# Desktop gantry soldering robot

## Who needs it and why
Small electronics makers still solder leaded parts, wires and connectors by hand after the boards leave the oven, and the joints vary. They need a bench robot with four driven axes that brings a hot iron and solder wire to every joint. An operator teaches it at the machine, without an outside computer.

## Performance
- Travel: 300 mm across, 300 mm fore and aft, 120 mm up and down; the iron turns 300° about the vertical.
- Speed: 500 mm/s level, 300 mm/s vertical, 500°/s turning.
- Repeatability: 0.02 mm and 0.02°.
- Load: 8 kg of work and fixture; 3 kg of tooling on the vertical axis.
- Work up to 100 mm high passes under the raised tip.
- The iron's lean is set by hand from 20° to 40° without teaching the joints again.
- The tip presses on a joint with 5 N at most, whatever the air pressure.
- Solder wire of 0.6 to 1.8 mm, fed at up to 50 mm/s; flux must not spatter the board.
- Tip up to 550 °C, cleaned automatically between joints.

## Where it must fit
- A bench place 1,500 mm wide and 800 mm deep, with 1,100 mm of height.
- 75 kg at most, for an ordinary bench.
- Mains 230 V through an IEC C14 inlet, 350 W at most.
- Shop air, 0.3 to 0.6 MPa, by a 6 mm tube.

## Safety
- One stop button takes the power from everything that moves.
- The vertical axis must not drop when power goes.

## Business
- 120 a year, built to order.
- A middle-priced machine: cost matters, but not ahead of accuracy.

# The design

## What the brief asks of the structure

The table moves 8 kg of work and about 2 kg of its own. The head, with spool and tooling, comes to about 13 kg. Both must reach 500 mm/s within a few centimetres. The vertical axis lifts 3 kg plus about 2 kg of carriage, shaft and iron unit, 49 N.

## Design decisions

1. **The bridge stands still and the table moves.** A travelling bridge would push columns, beam and head, about 27 kg; 80 N of belt force gives that 3 m/s². The loaded table gets 80/10 = 8 m/s² and the head 80/13 = 6.2 m/s², before friction.

2. **Aluminium plate for base and columns.** Bottom plate and columns weigh about 16 kg in 6061. In steel they would add 30 kg and break the 75 kg limit. The columns are 15 mm thick. With 402 mm free between base and beam, a pair resists sway with 24EI/L³ = 900 N/mm, so the motor's peak of 120 N moves the beam 0.13 mm. A 10 mm plate would give 0.45 mm.

3. **Belts for X and Y.** A 10 mm lead screw would need 3,000 rpm for 500 mm/s, where a stepper has little torque left. A 20-tooth pulley on a 3 mm belt moves 60 mm a turn and needs 500 rpm. There the NEMA 23 motor keeps 0.8 N·m: 0.8/0.00955 = 84 N. A wedge presses the belt into a toothed jaw under each carriage, so the joint has no play.

4. **The same rail channel on both axes.** Two 15 mm profile rails stand 60 mm apart on milled seats, one against a milled edge. The head's centre of mass lies less than 127 mm in front of the rail seats: 128 N × 0.127 m / 0.06 m = 270 N on two blocks, small for blocks rated in kilonewtons. The table's carriage reaches round the dust cover on 4 mm wings. With 80 N at the plate's edge, one wing sees 99 N × 14.5 mm / 288 mm³ = 5 MPa.

5. **One shaft lifts and turns.** A 16 mm ball spline passes through a belt-driven hub, so the turning motor stays off the lift. Putting it on the lift would add 0.37 kg and another moving cable. The 4:1 belt gives 1.2 N·m at 500°/s. Pins stop the hub 2° past each end, which spares the cables.

6. **A ball screw with a brake for Z.** With 10 mm lead it needs 1,800 rpm for 300 mm/s, where 85 N remain. An extension spring carries 4 + 0.12 × 52 = 10 N at the top, leaving 39 N. The screw can run back, so a power-off brake holds 0.25 × 2π/0.01 = 157 N.

7. **The iron swings about its own tip.** A slotted arc of 174 mm radius is centred on the tip, and the tip lies on the turning axis. Neither lean nor rotation moves the taught point. A hinge near the clamp would move it at every adjustment.

8. **Weight presses the iron, not Z or air.** Z can push 500 N slowly, enough to tear off a pad. An air cylinder lowers the iron on a miniature guide, but its yoke floats 3 mm on the piston rod. The tip then feels about 2.5 N of weight and at most 8.5 mm × 0.11 N/mm = 0.9 N of spring.

9. **The feeder scores the wire.** A sharp wheel cuts 40% into the wire's diameter, so flux gas escapes before the joint. A grooved wheel centres the wire, and two gears drive both. The feeder rides on the head, so the wire's tube need not go through the drag chain.

10. **Station left, screen right.** The soldering station stands on a shelf outside the left column, and a touchscreen stands on an arm on the right. Both leave the table's front open. The tip cleaner stands under the left end of X.

## Making 120 a year

- **Plates and blocks:** nearly all 6061, milled. None of the made parts needs a mould.
- **Beam and Y bed:** 6063 extrusions, about 60 m of each a year, with rail seats and rail holes machined in one set-up. A solid bar for the beam would weigh 18 kg before cutting.
- **Panels, covers, shelf, arm stop:** steel sheet, laser cut, folded where needed and powder coated.
- **Bearing sleeves:** turned stainless; those of the two Z bearing pairs are held to ±0.02 mm in length because they set the preload.
- **Feed wheels:** hardened 420 steel; gears in hobbed brass.
- **Yoke and camera bracket:** printed PA12.
- **Bought:** motors, rails, screw, spline, belts, brake, cylinder, iron, station, computer, screen and arm, drag chain, valves, 320 W supply.

## Cables and air

- Most of the head's leads rise in a duct at the rear, near the left column, enter a box behind the beam and reach the head through a 14-link chain.
- Iron and camera leads and two air tubes leave the head in one spiral wrap, long enough for Z and rotation at their ends together.
- Each of the stop button's two contacts opens its own switch in the motor supply.

## Assembly and service

1. Bottom plate, feet, electrics, cross plates, side plates, rear panel.
2. Y bed with its drive, front panel, decks, carriage, cover, fixture plate.
3. Columns on dowels, beam, X carriage, cover strip.
4. Head built and tried on the bench, then hung on two dowels and four M5 screws that stay in reach; cover last.
5. Feeder, iron unit, chain, cable box and duct.
6. Cleaner, shelf, station, arm stop and screen.

The X belt's wedge is freed through a hole in the head's back plate.

## Check against the brief

- **Teaching at the machine:** a computer, touchscreen, camera and joystick are built in; the software is to be tested.
- **Travel:** met on each axis by itself; 300 × 300 × 120 mm and 300°. Missed in combination: at the left end of X the full turn is not free, because the raised iron's yoke reaches 135 mm from the turning axis at 30° of lean, about 163 mm at 44°, and the left column stands about 110 mm away. The cleaner's box takes at least the left 35 mm of X at working height. Base and X axis must grow to the left until column and cleaner clear the field; by how much has to be worked out. The field's centre lies 69 mm behind and 40 mm left of the fixture plate's, though the whole plate is in reach.
- **Speed:** met by calculation on all four axes with the 320 W supply; with a smaller one still to be worked out.
- **Repeatability:** to be tested, and the main risk. A full step is 0.3 mm on X and Y and 0.45° on rotation, and no encoder corrects it. Friction of 120 N × sin 6° = 12.5 N already holds X or Y 0.02 mm off. Whether rails and belt stay well below that must be worked out; if not, the motors need encoders.
- **Loads:** 8 kg and 3 kg met by calculation: 5 MPa in the table's wings, which yield at about 275 MPa, and 85 N of lift for 39 N.
- **Work height:** met, 125 mm. At its lowest the tip stays 5 mm above the fixture plate, so flat boards need a fixture that lifts them.
- **Iron's lean:** met, 18° to 44°.
- **Tip force:** about 3.4 N, to be tested. It holds only within the 3 mm float; beyond that the cylinder pushes with up to 39 N, so the yoke needs a switch that lifts the iron before the float runs out.
- **Wire:** 0.6 to 1.8 mm fits. The full cut in 1.8 mm wire at 50 mm/s, and spatter, are to be tested. At that setting the gears' contact ratio falls to 0.96, so the feed may ripple; thick wire needs a smaller piercing wheel that brings the gears back to 15 mm apart.
- **550 °C tip and cleaning:** to be tested, with an eye on the PA12 yoke above the holder; if it softens, it must be milled in aluminium.
- **Width:** met, about 1,240 mm with the screen arm straight out; that leaves 260 mm for the base to grow.
- **Depth:** met, about 700 mm in use and 790 mm with the joystick's drawer open. The drawer slides out 90 mm; 110 mm would make it 810 mm. The joystick's last 7 mm stay under the panel, so it is lifted out front edge first. A folded steel stop on the right column halts the screen's arm just past straight out. There the screen stays 35 mm in front of the air regulator's back, so the drawer can be open too; without the stop it would swing back to about 910 mm.
- **Height:** met, 982 mm.
- **Mass:** met without the changes called for; about 65 kg estimated, to be weighed.
- **Power:** missed at full load; to be measured. Station and supply at full load would draw 150 + 320 = 470 W, before the supply's own losses. Supply and suction together may take at most 350 − 150 = 200 W, so a smaller supply is needed; whether it feeds all motors at speed must be worked out.
- **Mains and air connections:** met, by a 250 V C14 inlet and a regulator for 0.05 to 0.7 MPa, drawn with the same fitting at its inlet as for its 6 mm outlet tube.
- **Stop and drop:** the motor supply is cut, and the brake holds three times the load; to be tested. Missed for the air: the iron stays hot, and the air stays on and lifts it 10 mm. The cylinder must become single-acting, vented by the stop and raised by a spring that has to be sized.
- **Cost:** not costed; parts and hours have yet to be priced.

There is no guard round the moving parts and no fume extraction. The machine must bring a hood whose door switch cuts the motor supply, except for slow hold-to-run teaching, and suction at the tip with a filter; both, and the wider base and longer X axis, count against the 10 kg left, and whether they keep within it must be worked out. None of the changes called for is in the model below yet; all of them hold up its release.

design.py (build123d, millimetres) builds the pieces and their assembly, and ends with product, the parts list, where each made piece names the folder of its shop programs. Its other words: bodies: what moves as one, the first standing still; joins: how the copies of a body hold; joints: a tree, each at 0 in the pose drawn; stops: copies that meet at the end of a range; loops: pins that close a linkage; couples: gears, screws, belts and cables; springs: their two ends; cables: drawn only; order: each copy with the way it comes from, and how far; show: about six seconds of the product at work; carries: the load of its use; yearly: how many are made in a year; spec: the ratings, loads, sizes and flows of such a product; drives: what moves each axis; tools: tool points with their payload; tolerances: datums, sizes and fits that matter, by piece. Part 1 of 6:

FILE: design.py
"""Four-axis desktop gantry soldering robot: table on Y, head on X, spline shaft on Z and R, iron on an air slide."""

import math
from collections import defaultdict
from contextlib import contextmanager
from functools import cache

from build123d import *


def grid(first, second):
    return [(a, b) for a in first for b in second]


def pair(half, middle=0):
    return (middle - half, middle + half)


def row(count, pitch, middle=0):
    return [middle + (k - (count - 1) / 2) * pitch for k in range(count)]


def polar(radius, angle):
    return (radius * math.cos(math.radians(angle)), radius * math.sin(math.radians(angle)))


# ---------------------------------------------------------------- Fasteners
PITCH = {2: 0.4, 3: 0.5, 4: 0.7, 5: 0.8, 6: 1.0, 8: 1.25, 10: 1.5}
CLEARANCE = {3: 3.4, 4: 4.5, 5: 5.5, 6: 6.6}
COUNTERBORE = {3: (6.5, 3.5), 4: (8, 4.5), 5: (9.5, 5.5), 6: (11, 6.5)}
THREAD_DEPTH = {3: 8, 4: 11, 5: 13, 6: 15}
CAP_HEAD = {3: (5.5, 2.5), 4: (7, 3), 5: (8.5, 4), 6: (10, 5)}  # across, key
BUTTON_HEAD = {3: (5.7, 1.65, 2), 4: (7.6, 2.2, 2.5)}  # across, high, key
BEARINGS = {"685": (5, 6.9, 11, 5), "688": (8, 10.6, 16, 5), "608": (8, 12.5, 22, 7), "6001": (12, 17.1, 28, 8), "6805": (25, 28.8, 37, 7)}  # bore, inner ring, outside, width
PIN_D, PRESS, LIGHT_PRESS = 3, 0.02, 0.012  # seats of pins and bearings are so much under size
LEAD_IN, SLIP, PRELOAD = 0.4, 0.04, 0.06  # SLIP: play of a locating slot or spigot; PRELOAD: the sleeve between two inner rings is so much shorter than that between the outer ones
CLINCH = {3: (4.2, 6.3, 1.5), 4: (5.4, 7.9, 2)}  # hole, body, high
STUD_HOLE, GLAND_HOLE, SMALL_HOLE, SPLIT_HOLE, CLIP_H = 4 - PRESS, 12.3, 9.5, 24, 7.5

# ---------------------------------------------------------------- Base (y and z as in the product)
SHEET, THIN, THICK, PLATE = 1.5, 1.2, 3, 12
BRUSHED = 0.3  # edge break of the sheets that are too large to tumble; their blanks are cut with edges=0
RELIEF = 0.5  # between two bends that meet in a corner
HALF_W, FRONT, REAR = 265, -317.5, 316
FOOT_H, FOOT_D, KNEE_Z, DECK_Z = 35, 76, 115, 167
SLOPE_ANGLE, SEAM_Y = 40, -236
SLOPE_LENGTH = (DECK_Z - KNEE_Z) / math.sin(math.radians(SLOPE_ANGLE))
SLOPE_TOP_Y = FRONT + polar(SLOPE_LENGTH, SLOPE_ANGLE)[0]
INNER, NOSE = HALF_W - PLATE, FRONT + SHEET
FLOOR_Z, FRAME_Z, EDGE_Z, EDGE_X = FOOT_H + PLATE, DECK_Z - SHEET, FOOT_H + PLATE / 2, HALF_W - PLATE / 2
CROSS_Y, REAR_Y = -227, REAR - PLATE / 2
CROSS_FRONT, CROSS_BACK = pair(PLATE / 2, CROSS_Y)
FEET = grid(pair(198), (-255, 278))
FLOOR_SCREWS = [(y, EDGE_Z) for y in (*row(4, 150, -69), 267)]
CROSS_SCREW_Z = row(3, 43.5, 108.5)
SIDE_SCREWS = FLOOR_SCREWS + grid((CROSS_Y, REAR_Y), CROSS_SCREW_Z)
FACE_FLOOR_SCREWS = grid((*pair(221), *pair(77)), [EDGE_Z])
FACE_SIDE_Z = (EDGE_Z + 2, 105)
LEDGE_W, LEDGE_H, LIP_Y = 16, 10, -243
LEDGE_SCREWS = grid((*pair(185), *pair(100)), [FRAME_Z - LEDGE_H / 2])
LIP_SCREWS = grid((*pair(238), *pair(153), *pair(51)), [LIP_Y])
DECK_FRONT_SCREWS = grid((*pair(224), *pair(141), *pair(61), 0), [CROSS_Y])
DECK_REAR_SCREWS = grid((*pair(222), *pair(138)), [REAR_Y])
DECK_SIDE_Y = (-88, 107, 284)
DECK_SCREWS = DECK_FRONT_SCREWS + DECK_REAR_SCREWS + grid(pair(EDGE_X), DECK_SIDE_Y)
PANEL_UP = 40  # the buttons' row, up the slope from the knee
BUTTONS = {"Run button": (107, 16), "Power button": (149, 19), "Stop button": (215, 22)}  # x, barrel

# Joystick drawer
DRAWER_X, DRAWER_W, DRAWER_Z, DRAWER_UP, DRAWER_GAP = -145.5, 171, 104, 70, 1
FINGER_UP, FINGER_SLOT = 35, (42, 17)
TRAY_HALF, TRAY_WING, TRAY_Z, TRAY_RIM_Z, TRAY_END, DRAWER_TRAVEL = 75, 83, 105, 122, -26, 90
RUNNER_X, RUNNER_W, RUNNER_H, RUNNER_L, RUNNER_GROOVE = 84.5, 12, 24, TRAY_END - CROSS_BACK, 2
RUNNER_Z = TRAY_RIM_Z - THIN + RUNNER_GROOVE / 2
RUNNER_SCREW_Z, CATCH_T = pair(8), 6
RUNNER_SCREWS = grid(pair(RUNNER_X), [RUNNER_Z + z for z in RUNNER_SCREW_Z])
DRAWER_MAGNETS, DRAWER_STOPS = grid(pair(40), [116]), grid(pair(40), [CROSS_BACK + DRAWER_TRAVEL + 2])

# Electrics in the base
SUPPLY_AT, SUPPLY_SIZE, SUPPLY_SCREWS = (170, -40), (115, 215, 30), grid(pair(25), pair(75))
COMPUTER_AT, COMPUTER_SIZE, COMPUTER_SCREWS = (112, 258), (116, 112, 40), grid(pair(37.5), pair(37.5))
COMPUTER_PORTS = [(-40, 15, 17), (-20, 15, 17), (8, 17, 8), (36, 17, 15)]  # x, wide, high: USB 2.0, USB 3.1, video, network
INNER_PORTS = {"serial": (-42, 18), "camera": (-20, 14), "screen": (3, 26), "station": (27, 14), "supply": (43, 10)}  # x, wide: the sockets in its front
COMPUTER_FEET, PORT_Z, INNER_PORT_Z, PORT_DEPTH = 10, 30, 40, 10
BOARD_AT, BOARD_SIZE, BOARD_T, STANDOFF_H = (-130, 90), (210, 130), 1.6, 10
BOARD_SCREWS = grid(row(3, 100), pair(60)) + [(-100, 0), (100, 0)]
DRIVERS_AT, DRIVER_PITCH = (-12, 28), 32  # the row of five driver chips on the board
HEAT_BAR_SIZE, HEAT_BAR_SCREWS, GAP_PAD_T = (152, 22, STANDOFF_H - 1.5), grid(pair(1.5 * DRIVER_PITCH), [0]), 2
PLUGS = {"Y motor": (-76, 51), "X motor": (-44, 51), "Z and R motors": (4, 51), "Head": (60, 51), "Supply": (97, 30), "Stop": (99, -20), "Power": (99, -36),
         "Y home": (-84, -58), "X home": (-66, -58), "Run": (-20, -58), "Computer": (22, -58), "Blow valve": (60, -58), "Fan": (78, -58)}
VALVE_SIZE, VALVE_SCREWS, VALVE_PORTS = (22, 70, 18), grid(pair(5), [0]), row(3, 11, -15)
EARTH_AT, EARTH_BAR_AT, EARTH_BAR_H, EARTH_BAR_SCREWS, EARTH_WAYS = (215, 200), (238, 110), 9, grid([0], pair(41)), row(7, 10)
DECK_STUD, FRONT_STUD, REAR_STUD, BOX_STUD, SHELF_STUD = (238, 230), (165, 82), (20, 70), (-215, 574), (-303, 290)
FLOOR_CLIPS, COLUMN_CLIP_Z = grid((124, -100), [192]), (220, 380)
FLOOR_POCKETS = [((-233, -85), (-205, 10)), ((-10, 100), (-60, 190)), ((-170, 40), (205, 290))]
VENTS = grid(row(9, 16), [-120])
REAR_WINDOW, REAR_PANEL = ((-130, 226), (56, 130)), ((-142, 238), (48, 137.5))
REAR_PANEL_SCREWS = grid((-136, 232), (62, 124))
FAN_AT, FAN_SIZE, FAN_SCREWS = (-92, 93), 60, grid(pair(25), pair(25))
INLET_AT, INLET_SIZE, INLET_SCREWS = (200, 93), (28, 48), grid(pair(20), [0])
REAR_GLAND, SCREEN_ENTRY = (-36, 110), (150, 113)
REGULATOR_AT, REGULATOR_Z, REGULATOR_SCREWS = (24, 362), 150, grid(pair(36, 24), [157])

# ---------------------------------------------------------------- Bridge
COLUMN_T, COLUMN_TOP, COLUMN_FOOT_Y, COLUMN_HEAD_Y, COLUMN_TAPER = 15, 680, 162, 190, (175, 565)
OUTER = HALF_W + COLUMN_T
COLUMN_SCREWS = [p for p in grid(row(3, 60, 237), row(3, 53, 100)) if p != (237, 100)]
COLUMN_DOWELS, DOWEL_D = grid(pair(45, 237), [126]), 5
BEAM_Z, BEAM_FACE_Y, BEAM_WALL, BEAM_BACK = 624, 226, 5, 4
BEAM_PORTS = grid(row(3, 35, 266), pair(41, BEAM_Z))
BEAM_LIP_HOLES = grid(pair(198), pair(52, BEAM_Z))
STRIP_H, STRIP_T = 86, 3
STRIP_Z = pair(36, BEAM_Z)
STRIP_X = HALF_W + COLUMN_T / 2
SHELF_Z, SHELF_X, SHELF_Y = 549, -442, (186, 318)
SHELF_SCREWS = grid(row(3, 45, 255), [534])
STATION_AT, STATION_W = (-365, 168), 132
DUCT_X, DUCT_W, DUCT_Z, DUCT_SCREW_Z, DUCT_HOLE, DUCT_STUD = -187, 50, (58, 556), (74, 148), (110, 30), (0, 538)
BOX_X, BOX_Z, BOX_BACK = (-263, -7), 546, 376
AIR_Z, AIR_Y, BEAM_HOLE_X = REGULATOR_Z - 22, pair(8, REGULATOR_AT[1]), -150
BOX_SCREWS = grid(row(3, 95, -135), [301])
BOX_GLANDS, BOX_GROMMET = grid([342], row(5, 23, 620)), (363, BOX_STUD[1])
STATION_GROMMET = (BOX_GROMMET[0], BOX_GLANDS[1][1])  # for the station's data lead
ARM_SCREWS = grid([217], pair(24.5, 480))
ARM_PIVOT, ARM_Z, ARM_H, ARM_L, ARM_ANGLE = (328, 217), 500, 31, 285, -43
ARM_TAPER = math.atan2(26 - 17, ARM_L + 43)  # each side of the arm leans so far
ARM_SWING = (-15, math.degrees(ARM_TAPER) - ARM_ANGLE)  # back to where the arm's side lies flat against its stop
ARM_STOP_X, ARM_STOP_Y, ARM_STOP_Z = (352, 368), (ARM_PIVOT[1] + 26 * math.cos(ARM_TAPER) - 25 * math.sin(ARM_TAPER), 302), (512, 542)
ARM_STOP_SCREWS = grid((257, 291), [532])
SCREEN_SIZE, SCREEN_T, SCREEN_Z, SCREEN_OUT, SCREEN_ANGLE = (316, 211), 34, 603, 24, -40
VESA_75 = grid(pair(37.5), pair(37.5))

# ---------------------------------------------------------------- Belt axis, used for X and Y: x along the travel, z out of the rail seat
TRAVEL, OVERTRAVEL = 300, 6  # the controller keeps to the travel; the buffers stand further out
BED_HALF, BED_INNER, BED_WEB, BED_WALL = 56, 48, 10, 23
RAIL_L, RAIL_W, RAIL_H, RAIL_Y, RAIL_GRIP = 420, 15, 12.5, pair(30), 7.2  # EG15 profile rail
RAIL_X = row(7, 60)
SEAT_Y, DATUM_H, SEAT_STOCK = (RAIL_Y[0] - RAIL_W / 2 - 0.5, RAIL_Y[1] + RAIL_W / 2), 3, 0.6  # the milled seat: one rail lies against its edge, and the carriage sets the other
BLOCK_L, BLOCK_W, BLOCK_H, BLOCK_X, BLOCK_SCREW_Y = 40, 34, 24, pair(34), pair(13)
BUFFER_D, BUFFER_STUD = 14, 9
BUFFERS = grid(pair(TRAVEL / 2 + OVERTRAVEL + BLOCK_X[1] + BLOCK_L / 2 + BUFFER_D / 2)[::-1], RAIL_Y)
BELT_PITCH, BELT_BACK, BELT_W, BELT_Z, DRIVE_TEETH = 3, 1.25, 15, 7, 20  # HTD 3M, 60 mm a turn
MOTOR_X, IDLER_X = 210, -210  # a belt of 900
NEMA23, NEMA23_PILOT, NEMA23_SCREWS, NEMA23_L, NEMA23_FLANGE = 56.4, 38.1, grid(pair(23.57), pair(23.57)), 56, 5
SOCKET_H = 2.5  # a motor's keyed socket
NEMA17, NEMA17_PILOT, NEMA17_SCREWS, NEMA17_L = 42.3, 22, grid(pair(15.5), pair(15.5)), 48
SLIDE_X, SLIDE_W, SLIDE_T, SLIDE_LUG, SLIDE_SCREW_X, TENSION_Z = (-26, 42), 22, 5, 8, (20, 32), 9
IDLER_Z, IDLER_H = 5.5, 18
ANCHOR_X, ANCHOR_SIZE, ANCHOR_SCREWS = -246, (10, 30, 14), grid([0], pair(9))
HOME_X, SENSOR_SCREWS, SENSOR_BASE, SENSOR_H = 176, grid(pair(9.5), [0]), 3.5, 12
FLAG_X = HOME_X - TRAVEL / 2 - OVERTRAVEL  # the flag still stands in the sensor's beam at the buffer
CARRIAGE_L, CARRIAGE_T = 108, 10
CARRIAGE_SCREWS = [(x, y + dy) for x, y in grid(BLOCK_X, RAIL_Y) for dy in BLOCK_SCREW_Y]
CLAMP_L, CLAMP_SCREWS, TOOTH_GAP, BELT_SQUEEZE = 26, grid(pair(8), [3.8]), (1.7, 1.25), 0.04  # the gaps are narrower than the 1.75 of a tooth
WEDGE_Y, WEDGE_Z, WEDGE_ANGLE, WEDGE_SCREW = 17.5, (9.5, BELT_Z + BELT_W), 15, (0, 14)
WEDGE_STOP_Y, WEDGE_STOP_SCREWS = 28, grid(pair(8), [23.5])

# Y axis and table
Y_MIDDLE, Y_SEAT_Z, TABLE_Y = 30, 148, -110
END_T, END_H, END_SCREW_Y, COVER_SCREW_Y, END_STRIP_SCREWS = 10, 39, pair(40), pair(35), grid(pair(52), [22.6])
Y_ENDS = (Y_MIDDLE - REAR + PLATE + END_T / 2, Y_MIDDLE - CROSS_BACK - END_T / 2)
BED_SCREWS = grid(END_SCREW_Y, [Y_SEAT_Z - BED_WEB / 2])
DECK_LEDGE_W, DECK_LEDGE_T = 10, 4
Y_COVER_HALF, Y_COVER_X, Y_COVER_LIP, Y_COVER_END_LIP = 61, (-286, 256), 29, 25.5
WING_T, WING_HALF, POST_Y, POST_H = 4, 75, 64, 22
TABLE_SIZE, TABLE_T = (152, 204), 10
TABLE_HOLES = grid(row(8, 19), row(10, 20))
TABLE_SCREWS, TABLE_SPARE = grid(pair(38), pair(69.5)), grid(pair(69), pair(40))

# X axis
X_MIDDLE, PAD_X, PAD_Y, PAD_H = -12, ((-54, -40), pair(16), (40, 54)), (44, 57), 9
HEAD_SCREWS, HEAD_DOWELS = grid(pair(47), [-49.5]) + grid((-47, -7.5), [49.5]), grid([8], pair(49.5))

# Drag chain
LINK_PITCH, LINK_H, LINK_W, LINK_PIN, LINK_COUNT, LINKS_AT_REST, LINK_BEND = 46, 36, 45, 10, 14, 6, 52
CHAIN_Y, CHAIN_FIXED_X, CHAIN_MOVING_X, CHAIN_RADIUS = 266.5, -218, -75, 58.5
CHAIN_Z = COLUMN_TOP + LINK_H / 2 + 0.5
CHAIN_END_SCREWS = grid([-36], pair(10.5))

# ---------------------------------------------------------------- Head: origin on the R axis, level with the cover's lower edge
HEAD_AT = (-146, 99, 559)
HOOD_X, HOOD_Y, HOOD_H = (-35, 91), (-43, 84), 381
HEAD_MIDDLE = sum(HOOD_X) / 2
SCOOP_Z, SCOOP_R, GROMMET_Z, GROMMET_HOLE = 119, 34.5, 321, 20
FACET_LEG = THIN + SCOOP_R * math.sqrt(2)
BACK_X, BACK_Y = (HOOD_X[0] + THIN + 0.2, HOOD_X[1] - THIN - 0.2), HOOD_Y[1] - PLATE
HOOD_SCREWS = {"-X": grid([BACK_Y + PLATE / 2], row(5, 83, 171)), "+X": grid([BACK_Y + PLATE / 2], (5, 88, 200, 254, 337))}  # on the right they miss the feeder's bracket
SOLE_Z = (1, 9)
SOLE_SCREWS, SOLE_DOWELS = grid((-4, 28, 60), [BACK_Y + PLATE / 2]), grid((-18, 48), [BACK_Y + PLATE / 2])
HEAD_MOUNT, MOUNT_DOWELS, WEDGE_ACCESS = [[(HEAD_MIDDLE - x, BEAM_Z - HEAD_AT[2] - y) for x, y in points] for points in (HEAD_SCREWS, HEAD_DOWELS, [WEDGE_SCREW])]
# Z drive
Z_TRAVEL, Z_OVERTRAVEL, Z_LEAD, SCREW_Y, SCREW_D = 120, 2.5, 10, 41, 12
POCKET_Y, POCKET_PLAY = BACK_Y + 1.5, 0.12  # motor plate and bearing blocks sit in pockets of the back plate, which line them up
TOP_Z, TOP_HALF, TOP_SCREWS = (357, 367), 31, grid(pair(15), [362])
BRAKE_D, BRAKE_Z, BRAKE_FLANGE, BRAKE_SCREWS = 36, (351, 365), 3, grid(pair(24.5), [0])
FIXED_Z, FIXED_SCREWS = (294, 312), grid(pair(15), [303])
FLOAT_Z, FLOAT_HALF, FLOAT_FOOT, FLOAT_SCREWS = (104, 116), 14, 62, grid([0], (85, 105))
FLOAT_WEB_Y, FLOAT_ROOT = 54, 5  # the web's rounded root stays clear of the screw's bore
LIFT_Z, LIFT_HALF, LIFT_WING, LIFT_BACK = (246, 276), 20, 50, 59
LIFT_MIDDLE = sum(LIFT_Z) / 2
NUT_D, NUT_FLANGE, NUT_SCREWS = 24, 8, [polar(16, a) for a in (30, 150, 210, 330)]
SEAT_LIP, RETAINER_T, RETAINER_HALF = 2, 2, {"608": 10.5, "6001": 12.5}
RING_PROUD = 0.3  # the upper bearing of a pair stands so far out of its seat, and the retainer bears on it alone
SLEEVE_BAND, SEAT_BAND = 0.02, 0.05  # plus or minus, on the sleeves' lengths and the seats' depths
NUT_Z = LIFT_Z[1] - RING_PROUD
Z_RAIL_X, Z_RAIL_MIDDLE, Z_RAIL_L, Z_RAIL_W, Z_BLOCK_L = 38, LIFT_MIDDLE - Z_TRAVEL / 2, 170, 12, 45  # MGN12H
Z_RAIL_HOLES, Z_BLOCK_SCREWS = row(7, 25), grid(pair(10), pair(10))
Z_RAIL_PINS, Z_PIN_IN = grid([Z_RAIL_X + (Z_RAIL_W + PIN_D) / 2], pair(62.5, Z_RAIL_MIDDLE)), 5.5
Z_BUFFERS = grid([Z_RAIL_X], pair(Z_TRAVEL / 2 + Z_OVERTRAVEL + Z_BLOCK_L / 2 + BUFFER_D / 2, Z_RAIL_MIDDLE)[::-1])
Z_HOME_X, SPACER_T, COUPLING_Z = 63, 2, (323, 348)
Z_FLAG = (Z_HOME_X, LIFT_MIDDLE - Z_OVERTRAVEL)  # still in the sensor's beam at the upper buffer
SPRING_X, SPRING_Y, SPRING_Z, HANGER_T = -27, 52, (166, 348), 3
HANGER_SCREWS = grid(pair(15), [LIFT_Z[0] + 6])
CABLES_IN, CABLES_OUT, VALVE_AT = (44, 326), (73, 354), (0, 250)
TERMINAL_AT, TERMINAL_SCREWS = (78, 305), grid([0], pair(21))
# R drive
SHAFT_D, SHAFT_END, SPLINE_D, SPLINE_Z = 16, -60, 31, (53, 103)
SPLINE_KEY, KEY_FLOOR = 4.2, 6.8
HOUSING_Z, HOUSING_D, HOUSING_SPIGOT, HOUSING_SCREWS = (9, 30), 61, 44, [polar(26.5, a) for a in (45, 135, 225, 315)]
R_TEETH, R_MOTOR_X, R_BELT_Z, R_BELT_W, R_MOTOR_Z = (60, 15), 63, 38.5, 9, 56
R_PULLEY_TOP, R_HOME_Y, R_HOME_Z, R_SET_Z = 49, 37, 69, 86
R_TURN, R_OVERTRAVEL, R_POSE, R_STOP_Y, R_STOP_Z = 300, 2, 33, 25, 98
R_END, R_STOP_HALF = R_TURN / 2 + R_OVERTRAVEL, round(math.degrees(math.asin((DOWEL_D + PIN_D) / 2 / R_STOP_Y)))
# Angle and z of the hub's pins: the flag, which still stands in the sensor's beam at one stop, and a pin that meets the stop at either end
HUB_PINS = [(90 + R_END - R_POSE, R_HOME_Z)] + grid(pair(R_END + R_STOP_HALF, 90 - R_POSE), [R_STOP_Z])
R_LEG_Y, R_LEG_SCREWS = (25, 37), grid(pair(8, 56), [31])
CHAIN_SHELF_SCREWS = grid(pair(10, 35), [216])
FEEDER_BRACKET_SCREWS = grid([76], (149, 177))

# ---------------------------------------------------------------- Feeder: origin on the wire between the wheels
FEEDER_AT, FEEDER_HALF, FEEDER_Y, FEEDER_Z = (133, 10, 86), 33, (-18, 13), (-31, 54)
FEEDER_LID_T, FEEDER_RIB, FEEDER_FLOOR, FEEDER_POCKET, FEEDER_WINDOW = 2, 3, 9, (56, 42), (35, 15)
OUTLET_Z, OUTLET_D, THUMB_Y, WHEEL_ARM_Y, WHEEL_ARM_PIVOT = -41, 6, -4, (4.5, FEEDER_FLOOR), (19, -14)
# The wheels stand 15 apart for wire of 0.9; the arm sets 14.8 for 0.6 and 15.6 for 1.8, where the edge still cuts 0.4 of the wire and the gears still mesh
GEAR_MODULE, GEAR_TEETH, GEAR_BACKLASH, GEAR_Y = 1, 15, 0.1, (1.2, 4.2)
WHEEL_X, WHEEL_D, WHEEL_BORE, WHEEL_HUB, WHEEL_PRESS, WHEEL_ROOT, WHEEL_PIN_L = GEAR_MODULE * GEAR_TEETH / 2, 13, 5, 9, 0.03, 0.5, 16
WHEEL_Y = (WHEEL_ARM_Y[0] - WHEEL_PIN_L + 0.05, WHEEL_ARM_Y[0] - 0.05)
RIM_D, GROOVE_D, GROOVE_HALF, EDGE_D, EDGE_HALF = 14.6, 13.8, 0.7, 15, 0.6
NIP_GAP, WIRE_WAY = 9, 2.2  # inlet tube and outlet fitting end so far from the nip
LID_MAGNETS = grid(pair(20), [34])
STAND_Y, STAND_SCREWS = (36, 42), grid(pair(26), [45])
STAND_BRACKET_SCREWS, SPINDLE_Z, SPINDLE_D, SPINDLE_L, SPINDLE_FLANGE = grid(pair(23.5), (68, 94)), 172, 16, 96, (26, 4)
INLET_H, INLET_BLOCK_SCREWS, WIRE_SENSOR_SCREWS = 24, grid((-26, -12), [-8]), grid([4.5], (64, 72))

# ---------------------------------------------------------------- Iron unit: origin at the tip, x in the plane of the arc
TIP_Z, TILT, CAMERA_TILT, IRON_STROKE = 329, 30, -20, 10
CLAMP_Z, CLAMP_HALF, CLAMP_SPAN, PINCH_Y = (189, 205), 16, (-19, 24), -13
CLAMP_MID = sum(CLAMP_Z) / 2
LINK_T, LINK_SCREWS, HANGER_LINK_SCREWS, HANGER_BACK = 6, grid((12, 20), [CLAMP_MID]), grid([51], pair(4, CLAMP_MID)), 58
LINK_DOWELS, HANGER_DOWELS, DOWEL_IN = grid([16], pair(5, CLAMP_MID)), grid(pair(4, 51), [CLAMP_MID]), 5
ARC_Y, ARC_R, ARC_SPAN, SLOT_R, SLOT_W, SLOT_SPAN, TONGUE = (32, 44), (157, 187), (-19, 38), 174, 8, (-18, 16), 4
LOCK_SCREWS = [polar(SLOT_R, 90 + a) for a in pair(3.6)]
ARC_HOLES = [polar(182.5, 90 - a) for a in (-16.5, -10.5)]
SLIDE_PLATE_Y, SLIDE_PLATE_SCREWS = (24, 32), [(-5, 181), (-5, 163), (13, 181)]
HOLDER_X, HOLDER_Y, HOLDER_Z, IRON_D = (-16, 19), (-11, 14), (95, 154), 14
CAP_H, CAP_SPLIT, CAP_SCREWS = 12, -3, grid(pair(11), [101])
GUIDE_Z, GUIDE_HOLES, GUIDE_BLOCK_Z, GUIDE_BLOCK_SCREWS, GUIDE_GRIP = 124.5, row(3, 20), 129.5, grid(pair(7.5), pair(5)), 5  # MGN9C
CYLINDER_AT, CYLINDER_SIZE, CYLINDER_Z, ROD_TOP = (36, -6.5), (24, 15), (94, 150), 160
THROTTLES = [(9, CYLINDER_Z[1] - 10), (17, CYLINDER_Z[0] + 10)]  # y and z of their tube ends
CYLINDER_SCREWS = grid(pair(8.5, CYLINDER_AT[0]), [122])
YOKE_TOP, YOKE_SCREWS = 172, grid([14], (-6.5, 1))
CUSHION, CUSHION_Z, CUSHION_D = 3, (ROD_TOP + 2, YOKE_TOP - 2.5), 5.5  # the iron yields so far against a light spring in the yoke
RING_T, RING_SCREWS, NEEDLE_AT, NEEDLE_LEAN, NEEDLE_D = 6, [(-11, 9.5), (11, 9.5)], (-28, 0, 92), -7, 4
RING_HOLES = [polar(14.5, a) for a in row(6, 28, -60)]
NEEDLE_L, NEEDLE_BEND, NEEDLE_END, NEEDLE_TOP = 67, (28, 48), 2, 14  # the wire crosses 7 of air and meets the tip 0.8 from its point; the needle slides 5 each way
CAMERA_X, CAMERA_Y, CAMERA_Z, CAMERA_SHELF = (-14, 38), (8, 31), (130, 150), 4
CAMERA_SCREWS, CAMERA_EAR_SCREWS = grid((-6, 28), [17]), [(2, 162), (10, 162)]

# ---------------------------------------------------------------- Tip cleaner: origin under the middle of the box's front wall
CLEANER_AT, CLEANER_SIZE, CLEANER_PLATE_T = (-188, 69, 175.5), (66, 134, 76), 6
CLEANER_PLATE_X, CLEANER_PLATE_Y, CLEANER_BRACKET = (-277, -131), (55, 206), ((57, 160), (139, 169.5))
CLEANER_SIDE_SCREWS, CLEANER_TOP_SCREWS = grid((82, 144), [151]), grid([-271], (84, 140))
CLEANER_FLOOR_SCREWS, CLEANER_STOP_SCREWS = grid([10], (25, 112)), grid(pair(17, -8), [-3.5])
CLEANER_VALVE, CLEANER_LEAD, CLEANER_TUBE_X = (70, 16), 100, -22
WASTE_Z, WASTE_HALF, WASTE_Y, SHROUD_Y, SHROUD_Z = 30, 28, (11, 128), (40, 122), 82
WASTE_TAB, WOOL_Z = 12, 56
NOZZLE_BLOCK, NOZZLE_BLOCK_SCREWS, NOZZLE_POST, NOZZLE_Z, NOZZLE_ANGLE = ((-26, 4), (-25, 0), (46, 58)), grid((-10, -1), [52]), (-19, -17), 93, -25
NOZZLE_BLOCK_TOP, CLEANER_SPARE = [(-5.5, -10)], grid([-141], (70, 190))
NOZZLE_DIP, NOZZLE_L = 22, 30  # the jet meets the tip 4 below the rim, and goes on under the shroud


# ================================================================ Features that the pieces share
WAYS = {"+X": (1, 0, 0), "-X": (-1, 0, 0), "+Y": (0, 1, 0), "-Y": (0, -1, 0), "+Z": (0, 0, 1), "-Z": (0, 0, -1)}
CUT = Mode.SUBTRACT
UP, DOWN = (Align.CENTER, Align.CENTER, Align.MIN), (Align.CENTER, Align.CENTER, Align.MAX)


def seats(way, level, points):
    """Places on the face that looks along way and lies at level. Points give the other two coordinates, in the order x, y, z."""
    k = "XYZ".index(way[1])
    return [Location(Plane((*p[:k], level, *p[k:]), x_dir=(0, 1, 0) if k == 0 else (1, 0, 0), z_dir=WAYS[way])) for p in points]


def around(middle, points):
    return [(middle[0] + a, middle[1] + b) for a, b in points]


def hub_pins(radius):
    return [Rot(Z=angle) * seats("+X", radius, [(0, z)])[0] for angle, z in HUB_PINS]


def across(axis):
    return {"X": Plane.YZ, "Y": Plane.XZ, "Z": Plane.XY}[axis]


def pull(sketch, axis, span, mode=Mode.ADD):
    """Extrudes a sketch drawn across the axis, between the two ends of span."""
    way = Vector(WAYS["+" + axis])
    extrude(sketch.moved(Pos(way * min(span))), amount=max(span) - min(span), dir=way, mode=mode)


def prism(axis, span, corners, mode=Mode.ADD):
    """An outline extruded along the axis; a corner's third number is its radius."""
    with BuildSketch(across(axis)) as outline:
        Polygon(*[c[:2] for c in corners], align=None)
        for a, b, radius in [c for c in corners if len(c) == 3 and c[2]]:
            fillet(outline.vertices().sort_by_distance((a, b, 0))[0], radius)
    pull(outline.sketch, axis, span, mode)


def block(x, y, z, mode=Mode.ADD, radius=0, axis="Z"):
    """A block between limits; its edges along the axis may be rounded."""
    spans = [x, y, z]
    span = spans.pop("XYZ".index(axis))
    (a0, a1), (b0, b1) = map(sorted, spans)
    prism(axis, span, [(a0, b0, radius), (a1, b0, radius), (a1, b1, radius), (a0, b1, radius)], mode)


def boss(places, d, height):
    with Locations(*places):
        Cylinder(d / 2, height, align=UP)


def bore(places, d, depth):
    with Locations(*places):
        Cylinder(d / 2, depth, align=DOWN, mode=CUT)


def seat(places, d, depth):
    """A fitting bore with its lead-in."""
    bore(places, d, depth)
    with Locations(*places):
        Cone(d / 2, d / 2 + LEAD_IN, LEAD_IN, align=DOWN, mode=CUT)


def slot(places, length, width, depth, angle=0):
    with BuildSketch() as shape:
        SlotOverall(length, width, rotation=angle)
    for place in places:
        extrude(shape.sketch.moved(place), amount=-depth, mode=CUT)


def hexagon(place, flats, height, mode=Mode.ADD):
    with BuildSketch(Plane(place)) as shape:
        RegularPolygon(flats / 2, 6, major_radius=False)
    extrude(shape.sketch, amount=height, mode=mode)


def tapped(places, m, depth=None):
    """A blind thread, drilled three pitches deeper."""
    depth = depth or THREAD_DEPTH[m]
    bore(places, m, depth)
    bore(places, m - PITCH[m], depth + 3 * PITCH[m])


def clear(places, m, depth):
    bore(places, CLEARANCE[m], depth)


def sunk(places, m, depth):
    """A counterbored hole for a cap screw."""
    clear(places, m, depth)
    bore(places, *COUNTERBORE[m])


def turned(profile, mode=Mode.ADD, place=Location()):
    """A profile of (diameter, z) revolved about z; a third number rounds that corner."""
    with BuildSketch(Plane.XZ) as half:
        Polygon(*[(p[0] / 2, p[1]) for p in profile], align=None)
        for d, z, radius in [p for p in profile if len(p) == 3]:
            fillet(half.vertices().sort_by_distance((d / 2, z, 0))[0], radius)
    revolve(half.sketch.moved(place), Axis.Z.located(place), mode=mode)


def ring(inside, outside, z0, z1):
    turned([(inside, z0), (outside, z0), (outside, z1), (inside, z1)])


def beside(line, gap):
    """The line that runs gap to the left of a polyline."""
    normals = [Vector(a[1] - b[1], b[0] - a[0]).normalized() for a, b in zip(line, line[1:])]
    shifts = [normals[0], *[(m + n) / (1 + m.dot(n)) for m, n in zip(normals, normals[1:])], normals[-1]]
    return [(p[0] + gap * s.X, p[1] + gap * s.Y) for p, s in zip(line, shifts)]


def folded(axis, span, line, t):
    """Sheet of thickness t that lies left of the line, bent to an inside radius of t."""
    lefts = [(b[0] - a[0]) * (c[1] - b[1]) > (b[1] - a[1]) * (c[0] - b[0]) for a, b, c in zip(line, line[1:], line[2:])]
    near = [(*p, r) for p, r in zip(line, [0, *[2 * t if left else t for left in lefts], 0])]
    far = [(*p, r) for p, r in zip(beside(line, t), [0, *[t if left else 2 * t for left in lefts], 0])]
    prism(axis, span, near + far[::-1])


def break_edges(part, t, size):
    """Chamfers the cut edges of sheet of thickness t on both faces, but for its round holes."""
    if not size:
        return
    sides = defaultdict(list)
    for face in part.faces():
        for edge in face.edges():
            sides[edge].append(face)
    sharp = [edge for edge, faces in sides.items() if faces[0].normal_at(edge @ 0.5).dot(faces[-1].normal_at(edge @ 0.5)) < 0.9]
    flats = [face for face in part.faces() if face.area > t / 2 * sum(edge.length for edge in face.edges())]
    skin = {face for edge, faces in sides.items() if edge not in sharp and any(f in flats for f in faces) for face in faces}.union(flats)
    chamfer([edge for edge in sharp if not edge.is_closed and skin.intersection(sides[edge])], size)


def arc_band(radius, width, span, y, mode=Mode.ADD):
    """A band with round ends about the iron's tip; angles from upright."""
    with BuildSketch(Plane.XZ) as band:
        with BuildLine(mode=Mode.PRIVATE) as middle:
            CenterArc((0, 0), radius, 90 - span[1], span[1] - span[0])
        SlotArc(middle.edges()[0], width)
    pull(band.sketch, "Y", y, mode)


def belt_d(teeth):
    """Outside diameter of a 3M pulley."""
    return round(teeth * BELT_PITCH / math.pi - 0.76, 2)


def toothed(teeth, z0, z1, flange):
    """The toothed rim of a 3M pulley between two flanges."""
    with BuildSketch() as rim:
        Circle(belt_d(teeth) / 2)
        with PolarLocations(belt_d(teeth) / 2 - 0.3, teeth):
            Circle(0.9, mode=CUT)
    pull(rim.sketch, "Z", (z0 + 1, z1 - 1))
    boss([Pos(Z=z0), Pos(Z=z1 - 1)], flange, 1)


def chain_pins(shift=0):
    """The drag chain's pins (x, z) with the head moved by shift: a lower run, a half circle and an upper run."""

    def along(length, centre):
        turn = min(max(length - centre + CHAIN_FIXED_X, 0) / CHAIN_RADIUS, math.pi)
        x = min(CHAIN_FIXED_X + length, centre) + CHAIN_RADIUS * math.sin(turn) - max(length - centre + CHAIN_FIXED_X - math.pi * CHAIN_RADIUS, 0)
        return (x, CHAIN_Z + CHAIN_RADIUS * (1 - math.cos(turn)))

    def halve(too_far, low, high):
        for _ in range(40):
            middle = (low + high) / 2
            low, high = (low, middle) if too_far(middle) else (middle, high)
        return low

    def laid(centre):
        length, pins = 0, [along(0, centre)]
        for _ in range(LINK_COUNT):
            length = halve(lambda s: math.dist(along(s, centre), pins[-1]) > LINK_PITCH, length, length + 2 * LINK_PITCH)
            pins.append(along(length, centre))
        return pins

    return laid(halve(lambda centre: laid(centre)[-1][0] > CHAIN_MOVING_X + shift, 0, 2 * HALF_W))


def chain_headings(shift=0):
    pins = chain_pins(shift)
    return [(math.degrees(math.atan2(b[1] - a[1], b[0] - a[0])) + 90) % 360 - 90 for a, b in zip(pins, pins[1:])]


# ---------------------------------------------------------------- Frames of the sub-assemblies
BASE = Location()
SLOPE = Pos(0, FRONT, KNEE_Z) * Rot(X=SLOPE_ANGLE)  # y up the slope, z out of the panel
DRAWER = Pos(X=DRAWER_X)
HEAT_BAR_AT = around(BOARD_AT, [DRIVERS_AT])[0]
Y_AXIS = Location(Plane((0, Y_MIDDLE, Y_SEAT_Z), x_dir=(0, -1, 0), z_dir=(0, 0, 1)))
X_AXIS = Location(Plane((X_MIDDLE, BEAM_FACE_Y, BEAM_Z), x_dir=(-1, 0, 0), z_dir=(0, -1, 0)))
Y_POSE, X_POSE = Y_MIDDLE - TABLE_Y, X_MIDDLE - HEAD_AT[0] - HEAD_MIDDLE
HEAD = Pos(*HEAD_AT)
FACET = Pos(HOOD_X[1] - THIN - FACET_LEG / 2, HOOD_Y[0] + THIN + FACET_LEG / 2) * Rot(Z=45)  # in the head; its visible side looks along -y
FEEDER = HEAD * Pos(*FEEDER_AT)
TOOL = Pos(*HEAD_AT[:2], TIP_Z) * Rot(Z=R_POSE)
IRON, CAMERA = TOOL * Rot(Y=TILT), TOOL * Rot(Y=CAMERA_TILT)
NEEDLE = Pos(*NEEDLE_AT) * Rot(Y=NEEDLE_LEAN)  # in the iron's frame
CLEANER = Pos(*CLEANER_AT)
POST = CLEANER * Pos(*NOZZLE_POST, NOZZLE_Z) * Rot(Z=NOZZLE_ANGLE)
NOZZLE = POST * Rot(X=-NOZZLE_DIP)
POST_MOUTH, POST_SPOT_FACE = Rot(X=-NOZZLE_DIP) * seats("-Y", -7, [(0, 0)])[0], (5.5, 2.9)  # on the post
ELBOW = Pos(Y=-21) * Rot(Y=110)  # on the nozzle
STATION = Pos(*STATION_AT, SHELF_Z)
STATION_FACE = Pos(0, 0, 30) * Rot(X=72)  # the station's sloping front
ARM = Pos(*ARM_PIVOT, ARM_Z) * Rot(Z=ARM_ANGLE)
SWIVEL = ARM * Pos(X=ARM_L) * Rot(Z=SCREEN_ANGLE - ARM_ANGLE)
SCREEN = SWIVEL * Pos(0, -SCREEN_OUT, SCREEN_Z - ARM_Z)


# ================================================================ Base
def make_bottom_plate():
    with BuildPart() as plate:
        block(pair(INNER), (NOSE, REAR), (FOOT_H, FLOOR_Z))
        bore(seats("+Z", FLOOR_Z, FEET), 10, PLATE)
        for way, level in (("-X", -INNER), ("+X", INNER)):
            tapped(seats(way, level, FLOOR_SCREWS), 5)
        tapped(seats("-Y", NOSE, FACE_FLOOR_SCREWS), 4, 9)
        clear(seats("+Z", FLOOR_Z, around(SUPPLY_AT, SUPPLY_SCREWS) + around(COMPUTER_AT, COMPUTER_SCREWS)), 4, PLATE)
        bore(seats("+Z", FLOOR_Z, around(BOARD_AT, BOARD_SCREWS)), 3, PLATE)
        bore(seats("+Z", FLOOR_Z, [EARTH_AT] + around(EARTH_BAR_AT, EARTH_BAR_SCREWS) + around(HEAT_BAR_AT, HEAT_BAR_SCREWS) + FLOOR_CLIPS), 4, PLATE)
        slot(seats("+Z", FLOOR_Z, VENTS), 90, 9, PLATE, 90)  # air intake
        for x, y in FLOOR_POCKETS:
            block(x, y, (FLOOR_Z - 7, FLOOR_Z), CUT, 10)
    return plate.part


def side_plate(side):
    """x = 0 is the inner face."""
    out, face = "-X" if side < 0 else "+X", side * PLATE
    _, knee, crest, _ = beside([(FRONT, FOOT_H), (FRONT, KNEE_Z), (SLOPE_TOP_Y, DECK_Z), (REAR, DECK_Z)], -SHEET)
    with BuildPart() as plate:
        prism("X", (0, face), [(NOSE, FOOT_H), (REAR, FOOT_H), (REAR, FRAME_Z), (*crest, 3), (*knee, 3)])
        sunk(seats(out, face, SIDE_SCREWS), 5, PLATE)
        bore(seats(out, face, COLUMN_SCREWS), 6, PLATE)
        seat(seats(out, face, COLUMN_DOWELS), DOWEL_D - PRESS, PLATE)
        tapped(seats("+Z", FRAME_Z, grid([face / 2], (LIP_Y, *DECK_SIDE_Y))), 4, 9)
        tapped(seats("-Y", NOSE, grid([face / 2], FACE_SIDE_Z)), 4, 9)
        if side < 0:
            bore(seats(out, face, CLEANER_SIDE_SCREWS), 5, PLATE)
    return plate.part


def make_left_side_plate():
    return side_plate(-1)


def make_right_side_plate():
    return side_plate(1)


def cross_plate(middle, deck_screws):
    block(pair(INNER), pair(PLATE / 2, middle), (FLOOR_Z, FRAME_Z))
    for way, level in (("-X", -INNER), ("+X", INNER)):
        tapped(seats(way, level, grid([middle], CROSS_SCREW_Z)), 5)
    tapped(seats("+Z", FRAME_Z, deck_screws), 4, 9)


def make_front_cross_plate():
    with BuildPart() as plate:
        cross_plate(CROSS_Y, DECK_FRONT_SCREWS)
        wall, wing, (low, high) = TRAY_HALF + 3, TRAY_WING + 4, pair(4.5, RUNNER_Z)
        half = [(wall, TRAY_Z - 4, 4.5), (wall, low), (wing, low, 4.2), (wing, high, 4.2), (wall, high), (wall, 150, 4.5)]
        prism("Y", (CROSS_FRONT, CROSS_BACK), [(DRAWER_X + x, *rest) for x, *rest in half] + [(DRAWER_X - x, *rest) for x, *rest in half[::-1]], CUT)
        block((70, 225), (CROSS_FRONT, CROSS_BACK), (70, 140), CUT, 10, "Y")  # way for the buttons' leads
        clear(seats("-Y", CROSS_FRONT, around((DRAWER_X, 0), RUNNER_SCREWS)), 3, PLATE)
        sunk(seats("-Y", CROSS_FRONT, BED_SCREWS), 5, PLATE)
        bore(seats("-Y", CROSS_FRONT, LEDGE_SCREWS), 4, PLATE)
    return plate.part


def make_rear_plate():
    with BuildPart() as plate:
        cross_plate(REAR_Y, DECK_REAR_SCREWS)
        block(REAR_WINDOW[0], (REAR - PLATE, REAR), REAR_WINDOW[1], CUT, 6, "Y")
        sunk(seats("+Y", REAR, BED_SCREWS), 5, PLATE)
        bore(seats("+Y", REAR, REAR_PANEL_SCREWS + REGULATOR_SCREWS), 4, PLATE)
        bore(seats("+Y", REAR, grid([DUCT_X], DUCT_SCREW_Z)), 5, PLATE)
        bore(seats("+Y", REAR, [(DUCT_X, DUCT_HOLE[0])]), DUCT_HOLE[1] + 7, PLATE)
    return plate.part


def make_ledge():
    with BuildPart() as ledge:
        block(pair(INNER - 1), (CROSS_FRONT - LEDGE_W, CROSS_FRONT), (FRAME_Z - LEDGE_H, FRAME_Z))
        clear(seats("-Y", CROSS_FRONT - LEDGE_W, LEDGE_SCREWS), 4, LEDGE_W)
        bore(seats("+Z", FRAME_Z, LIP_SCREWS), 4, LEDGE_H)
    return ledge.part


def make_deck(edges=BRUSHED):
    """The right one; turned over, it is the left one. Its inner edge lies on the Y bed's ledge."""
    with BuildPart() as deck:
        block((BED_HALF + 0.5, HALF_W - 0.3), (SEAM_Y + 0.3, REAR), (FRAME_Z, DECK_Z), radius=1)
        clear(seats("+Z", DECK_Z, [p for p in DECK_SCREWS if p[0] > 0]), 4, SHEET)
        bore(seats("+Z", DECK_Z, [DECK_STUD]), STUD_HOLE, SHEET)
        break_edges(deck, SHEET, edges)
    return deck.part


def make_deck_strip():
    with BuildPart() as strip:
        block(pair(BED_HALF), (SEAM_Y + 0.3, CROSS_BACK - 0.5), (FRAME_Z, DECK_Z), radius=1)
        clear(seats("+Z", DECK_Z, [(0, CROSS_Y)]), 4, SHEET)
    return strip.part


def drawer_opening(gap):
    """The outline that the drawer's front and its opening share, seen from the side: square to the sheet at both ends."""
    top = (SLOPE * Pos(0, DRAWER_UP + gap, 5)).position
    under = (SLOPE * Pos(0, DRAWER_UP + gap, -5)).position
    return [(FRONT - 5, DRAWER_Z - gap), (FRONT + 5, DRAWER_Z - gap), (under.Y, under.Z), (top.Y, top.Z), (FRONT - 5, top.Z)]


def make_front_panel(edges=BRUSHED):
    with BuildPart() as panel:
        folded("X", pair(HALF_W), [(SEAM_Y, DECK_Z), (SLOPE_TOP_Y, DECK_Z), (FRONT, KNEE_Z), (FRONT, FOOT_H)], SHEET)
        prism("X", pair(DRAWER_W / 2 + DRAWER_GAP, DRAWER_X), drawer_opening(DRAWER_GAP), CUT)
        for x, barrel in BUTTONS.values():
            bore([SLOPE * Pos(x, PANEL_UP)], barrel + 0.3, SHEET)
        clear(seats("-Y", FRONT, FACE_FLOOR_SCREWS + grid(pair(EDGE_X), FACE_SIDE_Z)), 4, SHEET)
        clear(seats("+Z", DECK_Z, LIP_SCREWS + grid(pair(EDGE_X), [LIP_Y])), 4, SHEET)
        bore(seats("-Y", FRONT, [FRONT_STUD]), STUD_HOLE, SHEET)
        break_edges(panel, SHEET, edges)
    return panel.part


def make_rear_panel(edges=BRUSHED):
    span = (REAR, REAR + SHEET)
    with BuildPart() as panel:
        block(REAR_PANEL[0], span, REAR_PANEL[1], radius=3, axis="Y")
        clear(seats("+Y", span[1], REAR_PANEL_SCREWS + around(FAN_AT, FAN_SCREWS)), 4, SHEET)
        for z in row(7, 7.5):
            slot(seats("+Y", span[1], around(FAN_AT, [(0, z)])), round(2 * math.sqrt(28**2 - z**2)), 4.5, SHEET)
        block(pair(INLET_SIZE[0] / 2 + 0.2, INLET_AT[0]), span, pair(INLET_SIZE[1] / 2 + 0.2, INLET_AT[1]), CUT, 1, "Y")
        bore(seats("+Y", span[1], around(INLET_AT, INLET_SCREWS)), CLINCH[3][0], SHEET)
        for x, wide, high in COMPUTER_PORTS:
            block(pair(wide / 2 + 1, COMPUTER_AT[0] + x), span, pair(high / 2 + 1, FLOOR_Z + PORT_Z), CUT, 1, "Y")
        bore(seats("+Y", span[1], [REAR_GLAND]), GLAND_HOLE, SHEET)
        bore(seats("+Y", span[1], [SCREEN_ENTRY]), SPLIT_HOLE, SHEET)  # passes the screen's video and USB plugs
        bore(seats("+Y", span[1], [REAR_STUD]), STUD_HOLE, SHEET)
        break_edges(panel, SHEET, edges)
    return panel.part


def make_drawer_front():
    top = (SLOPE * Pos(0, DRAWER_UP)).position
    with BuildPart() as front:
        folded("X", pair(DRAWER_W / 2), [(top.Y, top.Z), (FRONT, KNEE_Z), (FRONT, DRAWER_Z)], SHEET)
        slot([SLOPE * Pos(0, FINGER_UP)], *FINGER_SLOT, SHEET)
    return front.part


def make_finger_cup():
    """z = 0 lies against the back of the drawer's front."""
    half, foot, depth = FINGER_SLOT[1] / 2 + 2, 9, 11
    with BuildPart() as cup:
        folded("X", pair(FINGER_SLOT[0] / 2 + 10), [(half + foot, 0), (half, 0), (half, -depth), (-half, -depth), (-half, 0), (-half - foot, 0)], THIN)
    return cup.part


def make_drawer_tray(edges=BRUSHED):
    rim, tab = TRAY_RIM_Z - THIN, TRAY_HALF - 3 * THIN
    with BuildPart() as tray:
        folded("Y", (NOSE + 14, TRAY_END - 5), [(-TRAY_WING, rim), (-TRAY_HALF, rim), (-TRAY_HALF, TRAY_Z), (TRAY_HALF, TRAY_Z), (TRAY_HALF, rim), (TRAY_WING, rim)], THIN)
        folded("X", pair(tab), [(NOSE, TRAY_Z + 8), (NOSE, TRAY_Z), (TRAY_END, TRAY_Z), (TRAY_END, TRAY_RIM_Z)], THIN)
        bore(seats("-Z", TRAY_Z, DRAWER_STOPS), CLINCH[4][0], THIN)
        break_edges(tray, THIN, edges)
    return tray.part


def make_drawer_runner():
    with BuildPart() as runner:
        block(pair(RUNNER_W / 2), (0, RUNNER_L), pair(RUNNER_H / 2))
        block((-RUNNER_W / 2, TRAY_WING + 0.6 - RUNNER_X), (0, RUNNER_L), pair(RUNNER_GROOVE / 2), CUT)
        tapped(seats("-Y", 0, grid([0], RUNNER_SCREW_Z)) + seats("+Y", RUNNER_L, grid([0], RUNNER_SCREW_Z)), 3, 10)
    return runner.part

def make_catch_bar():
    """Ties the runners' ends together; the shut drawer stops on it and is held by its magnets."""
    with BuildPart() as bar:
        block(pair(RUNNER_X + RUNNER_W / 2), (TRAY_END, TRAY_END + CATCH_T), pair(RUNNER_H / 2, RUNNER_Z))
        clear(seats("-Y", TRAY_END, RUNNER_SCREWS), 3, CATCH_T)
        bore(seats("-Y", TRAY_END, DRAWER_MAGNETS), 6.1, 3)
    return bar.part


def make_control_board():
    with BuildPart() as board:
        block(pair(BOARD_SIZE[0] / 2), pair(BOARD_SIZE[1] / 2), (0, BOARD_T))
        bore(seats("+Z", BOARD_T, BOARD_SCREWS), 3.2, BOARD_T)
    return board.part


def make_heat_bar():
    """Leads the drivers' heat from the board's underside into the bottom plate."""
    length, width, height = HEAT_BAR_SIZE
    with BuildPart() as bar:
        block(pair(length / 2), pair(width / 2), (0, height))
        sunk(seats("+Z", height, HEAT_BAR_SCREWS), 4, height)
    return bar.part


# ================================================================ Bridge
def column(side):
    """x = 0 is the inner face."""
    out, inward, face = *(("-X", "+X") if side < 0 else ("+X", "-X")), side * COLUMN_T
    with BuildPart() as plate:
        prism("X", (0, face), [(COLUMN_FOOT_Y, FOOT_H), (REAR, FOOT_H), (REAR, COLUMN_TOP), (COLUMN_HEAD_Y, COLUMN_TOP), (COLUMN_HEAD_Y, COLUMN_TAPER[1], 100), (COLUMN_FOOT_Y, COLUMN_TAPER[0], 100)])
        sunk(seats(out, face, COLUMN_SCREWS + BEAM_PORTS), 6, COLUMN_T)
        seat(seats(inward, 0, COLUMN_DOWELS[:1]), DOWEL_D, 10)
        slot(seats(inward, 0, COLUMN_DOWELS[1:]), DOWEL_D + 3, DOWEL_D + SLIP, 10)  # the second dowel only clocks the column
        tapped(seats("-Y", COLUMN_HEAD_Y, grid([face / 2], STRIP_Z)), 4, 9)
        if side < 0:
            tapped(seats(out, face, SHELF_SCREWS), 4, 9)
        else:
            bore(seats(out, face, ARM_SCREWS), 6, COLUMN_T)
            tapped(seats(out, face, ARM_STOP_SCREWS), 4, 9)
            tapped(seats("+Y", REAR, grid([face / 2], COLUMN_CLIP_Z)), 4, 9)
    return plate.part


def make_left_column():
    return column(-1)


def make_right_column():
    return column(1)


def channel():
    """The side of both profiles that holds the rails, from one outer corner to the other."""
    floor = [(SEAT_Y[1], DATUM_H), (SEAT_Y[1], 0), (SEAT_Y[0], 0), (SEAT_Y[0], DATUM_H)]
    return [(BED_HALF, BED_WALL), (BED_INNER, BED_WALL), (BED_INNER, DATUM_H, 1), *floor, (-BED_INNER, DATUM_H, 1), (-BED_INNER, BED_WALL), (-BED_HALF, BED_WALL)]


def axis_holes():
    """The holes of a belt axis in the web of its profile."""
    bore(seats("+Z", 0, grid(RAIL_X, RAIL_Y) + grid([IDLER_X + x for x in SLIDE_SCREW_X], [0]) + around((ANCHOR_X, 0), ANCHOR_SCREWS)), 4, BED_WEB)
    bore(seats("+Z", 0, around((MOTOR_X, 0), NEMA23_SCREWS)), 4, BED_WEB)  # NEMA 23 face
    bore(seats("+Z", 0, [(MOTOR_X, 0)]), NEMA23_PILOT + 0.1, BED_WEB)
    bore(seats("+Z", 0, around((HOME_X, 0), SENSOR_SCREWS)), 3, BED_WEB)
    bore(seats("+Z", 0, [(HOME_X, 0)]), 12, BED_WEB)  # way for the sensor's lead and its plug
    bore(seats("+Z", 0, BUFFERS), 6, BED_WEB)


def on_beam(x, y, z):
    return tuple((X_AXIS.inverse() * Pos(x, y, z)).position)


def make_beam():
    ends, back = pair(HALF_W, X_MIDDLE), BEAM_FACE_Y - REAR
    ports = [on_beam(0, y, z)[1:] for y, z in BEAM_PORTS]
    wall, rib = BED_HALF - BEAM_WALL, 35
    half = [(wall, -BED_WEB, 2)]
    for z in sorted({z for _, z in ports if z < -BED_WEB}, reverse=True):
        half += [(wall, z + 6, 2), (rib, z + 6, 3), (rib, z - 6, 3), (wall, z - 6, 2)]
    half += [(wall, back + BEAM_BACK, 2)]
    with BuildPart() as beam:
        prism("X", ends, channel() + [(-BED_HALF, back, 1), (BED_HALF, back, 1)])
        prism("X", ends, half + [(-y, *rest) for y, *rest in half[::-1]], CUT)
        axis_holes()
        block((on_beam(BEAM_HOLE_X, 0, 0)[0] - 10, MOTOR_X + 31), pair(31), (back, back + BEAM_BACK), CUT, 5)  # window for the motor, the hand that plugs it in, and the leads
        for way, level in zip(("-X", "+X"), ends):
            tapped(seats(way, level, ports), 6)
        tapped(seats("+Z", BED_WALL, [on_beam(x, 0, z)[:2] for x, z in BEAM_LIP_HOLES]), 4, 8)
        tapped(seats("-Y", -BED_HALF, [on_beam(x, y, 0)[::2] for x, y in BOX_SCREWS]), 4, 9)
        bore(seats("-Y", -BED_HALF, [on_beam(x, y, 0)[::2] for x, y in around((CHAIN_FIXED_X, CHAIN_Y), CHAIN_END_SCREWS)]), 4, BEAM_WALL)
    return beam.part


def make_beam_strip(edges=BRUSHED):
    with BuildPart() as strip:
        block(pair(OUTER), (-STRIP_T, 0), pair(STRIP_H / 2, BEAM_Z), radius=3, axis="Y")
        clear(seats("+Y", 0, grid(pair(STRIP_X), STRIP_Z)), 4, STRIP_T)
        break_edges(strip, STRIP_T, edges)
    return strip.part


def make_duct(edges=BRUSHED):
    with BuildPart() as duct:
        block(pair(DUCT_W / 2), (0, DUCT_W), DUCT_Z, radius=2 * SHEET)
        block(pair(DUCT_W / 2 - SHEET), (SHEET, DUCT_W - SHEET), DUCT_Z, CUT, SHEET)
        clear(seats("-Y", 0, grid([0], DUCT_SCREW_Z)), 5, SHEET)
        bore(seats("+Y", DUCT_W, grid([0], DUCT_SCREW_Z)), 11, SHEET)  # key holes
        bore(seats("-Y", 0, [(0, DUCT_HOLE[0])]), DUCT_HOLE[1], SHEET)
        bore(seats("+X", DUCT_W / 2, [(AIR_Y[0] - REAR, AIR_Z)]), SMALL_HOLE, SHEET)
        bore(seats("+Y", DUCT_W, [DUCT_STUD]), STUD_HOLE, SHEET)
        break_edges(duct, SHEET, edges)
    return duct.part


def make_cable_box(edges=BRUSHED):
    top, (left, right), bend = COLUMN_TOP + SHEET, BOX_X, 2 * SHEET
    lip_y = REAR - 12
    with BuildPart() as box:
        folded("X", (left + bend + RELIEF, right - bend - RELIEF), [(lip_y, COLUMN_TOP - 2 * BED_HALF - 0.5), (lip_y, BOX_Z), (BOX_BACK, BOX_Z), (BOX_BACK, top), (BOX_SCREWS[0][1] - 7, top)], SHEET)
        folded("Z", (BOX_Z + bend + RELIEF, top - bend - RELIEF), [(right, REAR + 0.5), (right, BOX_BACK), (left, BOX_BACK), (left, REAR + 0.5)], SHEET)
        block(pair(DUCT_W / 2 + 0.3, DUCT_X), (REAR - 0.3, REAR + DUCT_W + 0.3), (BOX_Z, BOX_Z + SHEET), CUT, 2)
        clear(seats("+Z", top, BOX_SCREWS), 4, SHEET)
        bore(seats("-X", left, BOX_GLANDS), GLAND_HOLE, SHEET)
        bore(seats("-X", left, [BOX_GROMMET, STATION_GROMMET]), SMALL_HOLE, SHEET)
        bore(seats("+Y", BOX_BACK, [BOX_STUD]), STUD_HOLE, SHEET)
        break_edges(box, SHEET, edges)
    return box.part


def make_shelf():
    t, (front, back) = THICK, SHELF_Y
    with BuildPart() as shelf:
        folded("Y", (front + 2 * t, back), [(-OUTER, SHELF_Z - 26), (-OUTER, SHELF_Z), (SHELF_X + t, SHELF_Z), (SHELF_X + t, SHELF_Z + 14)], t)
        folded("X", (SHELF_X + 2 * t, -OUTER - 2 * t), [(back, SHELF_Z), (front, SHELF_Z), (front, SHELF_Z - 22)], t)
        prism("Y", (front, front + t), [(SHELF_X + 2 * t, SHELF_Z - 22), (-OUTER - 2 * t, SHELF_Z - 22), (SHELF_X + 2 * t, SHELF_Z - 13)], CUT)
        clear(seats("+X", -OUTER, SHELF_SCREWS), 4, t)
        bore(seats("+Z", SHELF_Z, [SHELF_STUD]), STUD_HOLE, t)
    return shelf.part


def make_arm_stop():
    """Its finger meets the side of the screen's arm; the rest stays clear of the arm's round end."""
    t, (near, far), (face, back), (low, high) = THICK, ARM_STOP_X, ARM_STOP_Y, ARM_STOP_Z
    with BuildPart() as stop:
        folded("Y", (face, back), [(OUTER, high), (OUTER, low), (far, low)], t)
        prism("Z", (low - 1, high + 1), [(OUTER - 1, face + 4), (near, face + 4), (near, face), (far, face), (far, face + 14), (OUTER + 20, back), (OUTER - 1, back)], Mode.INTERSECT)
        clear(seats("+X", OUTER + t, ARM_STOP_SCREWS), 4, t)
    return stop.part


# ================================================================ Belt axes
def make_y_bed():
    ends = (Y_ENDS[0] + END_T / 2, Y_ENDS[1] - END_T / 2)
    with BuildPart() as bed:
        prism("X", ends, channel() + [(-BED_HALF, -BED_WEB, 1), (BED_HALF, -BED_WEB, 1)])
        for side in pair(1):
            block(ends, (side * BED_HALF, side * (BED_HALF + DECK_LEDGE_W)), (FRAME_Z - Y_SEAT_Z - DECK_LEDGE_T, FRAME_Z - Y_SEAT_Z))  # carries the deck's edge
        axis_holes()
        for way, level in zip(("-X", "+X"), ends):
            tapped(seats(way, level, grid(END_SCREW_Y, [-BED_WEB / 2])), 5, 11)
    return bed.part
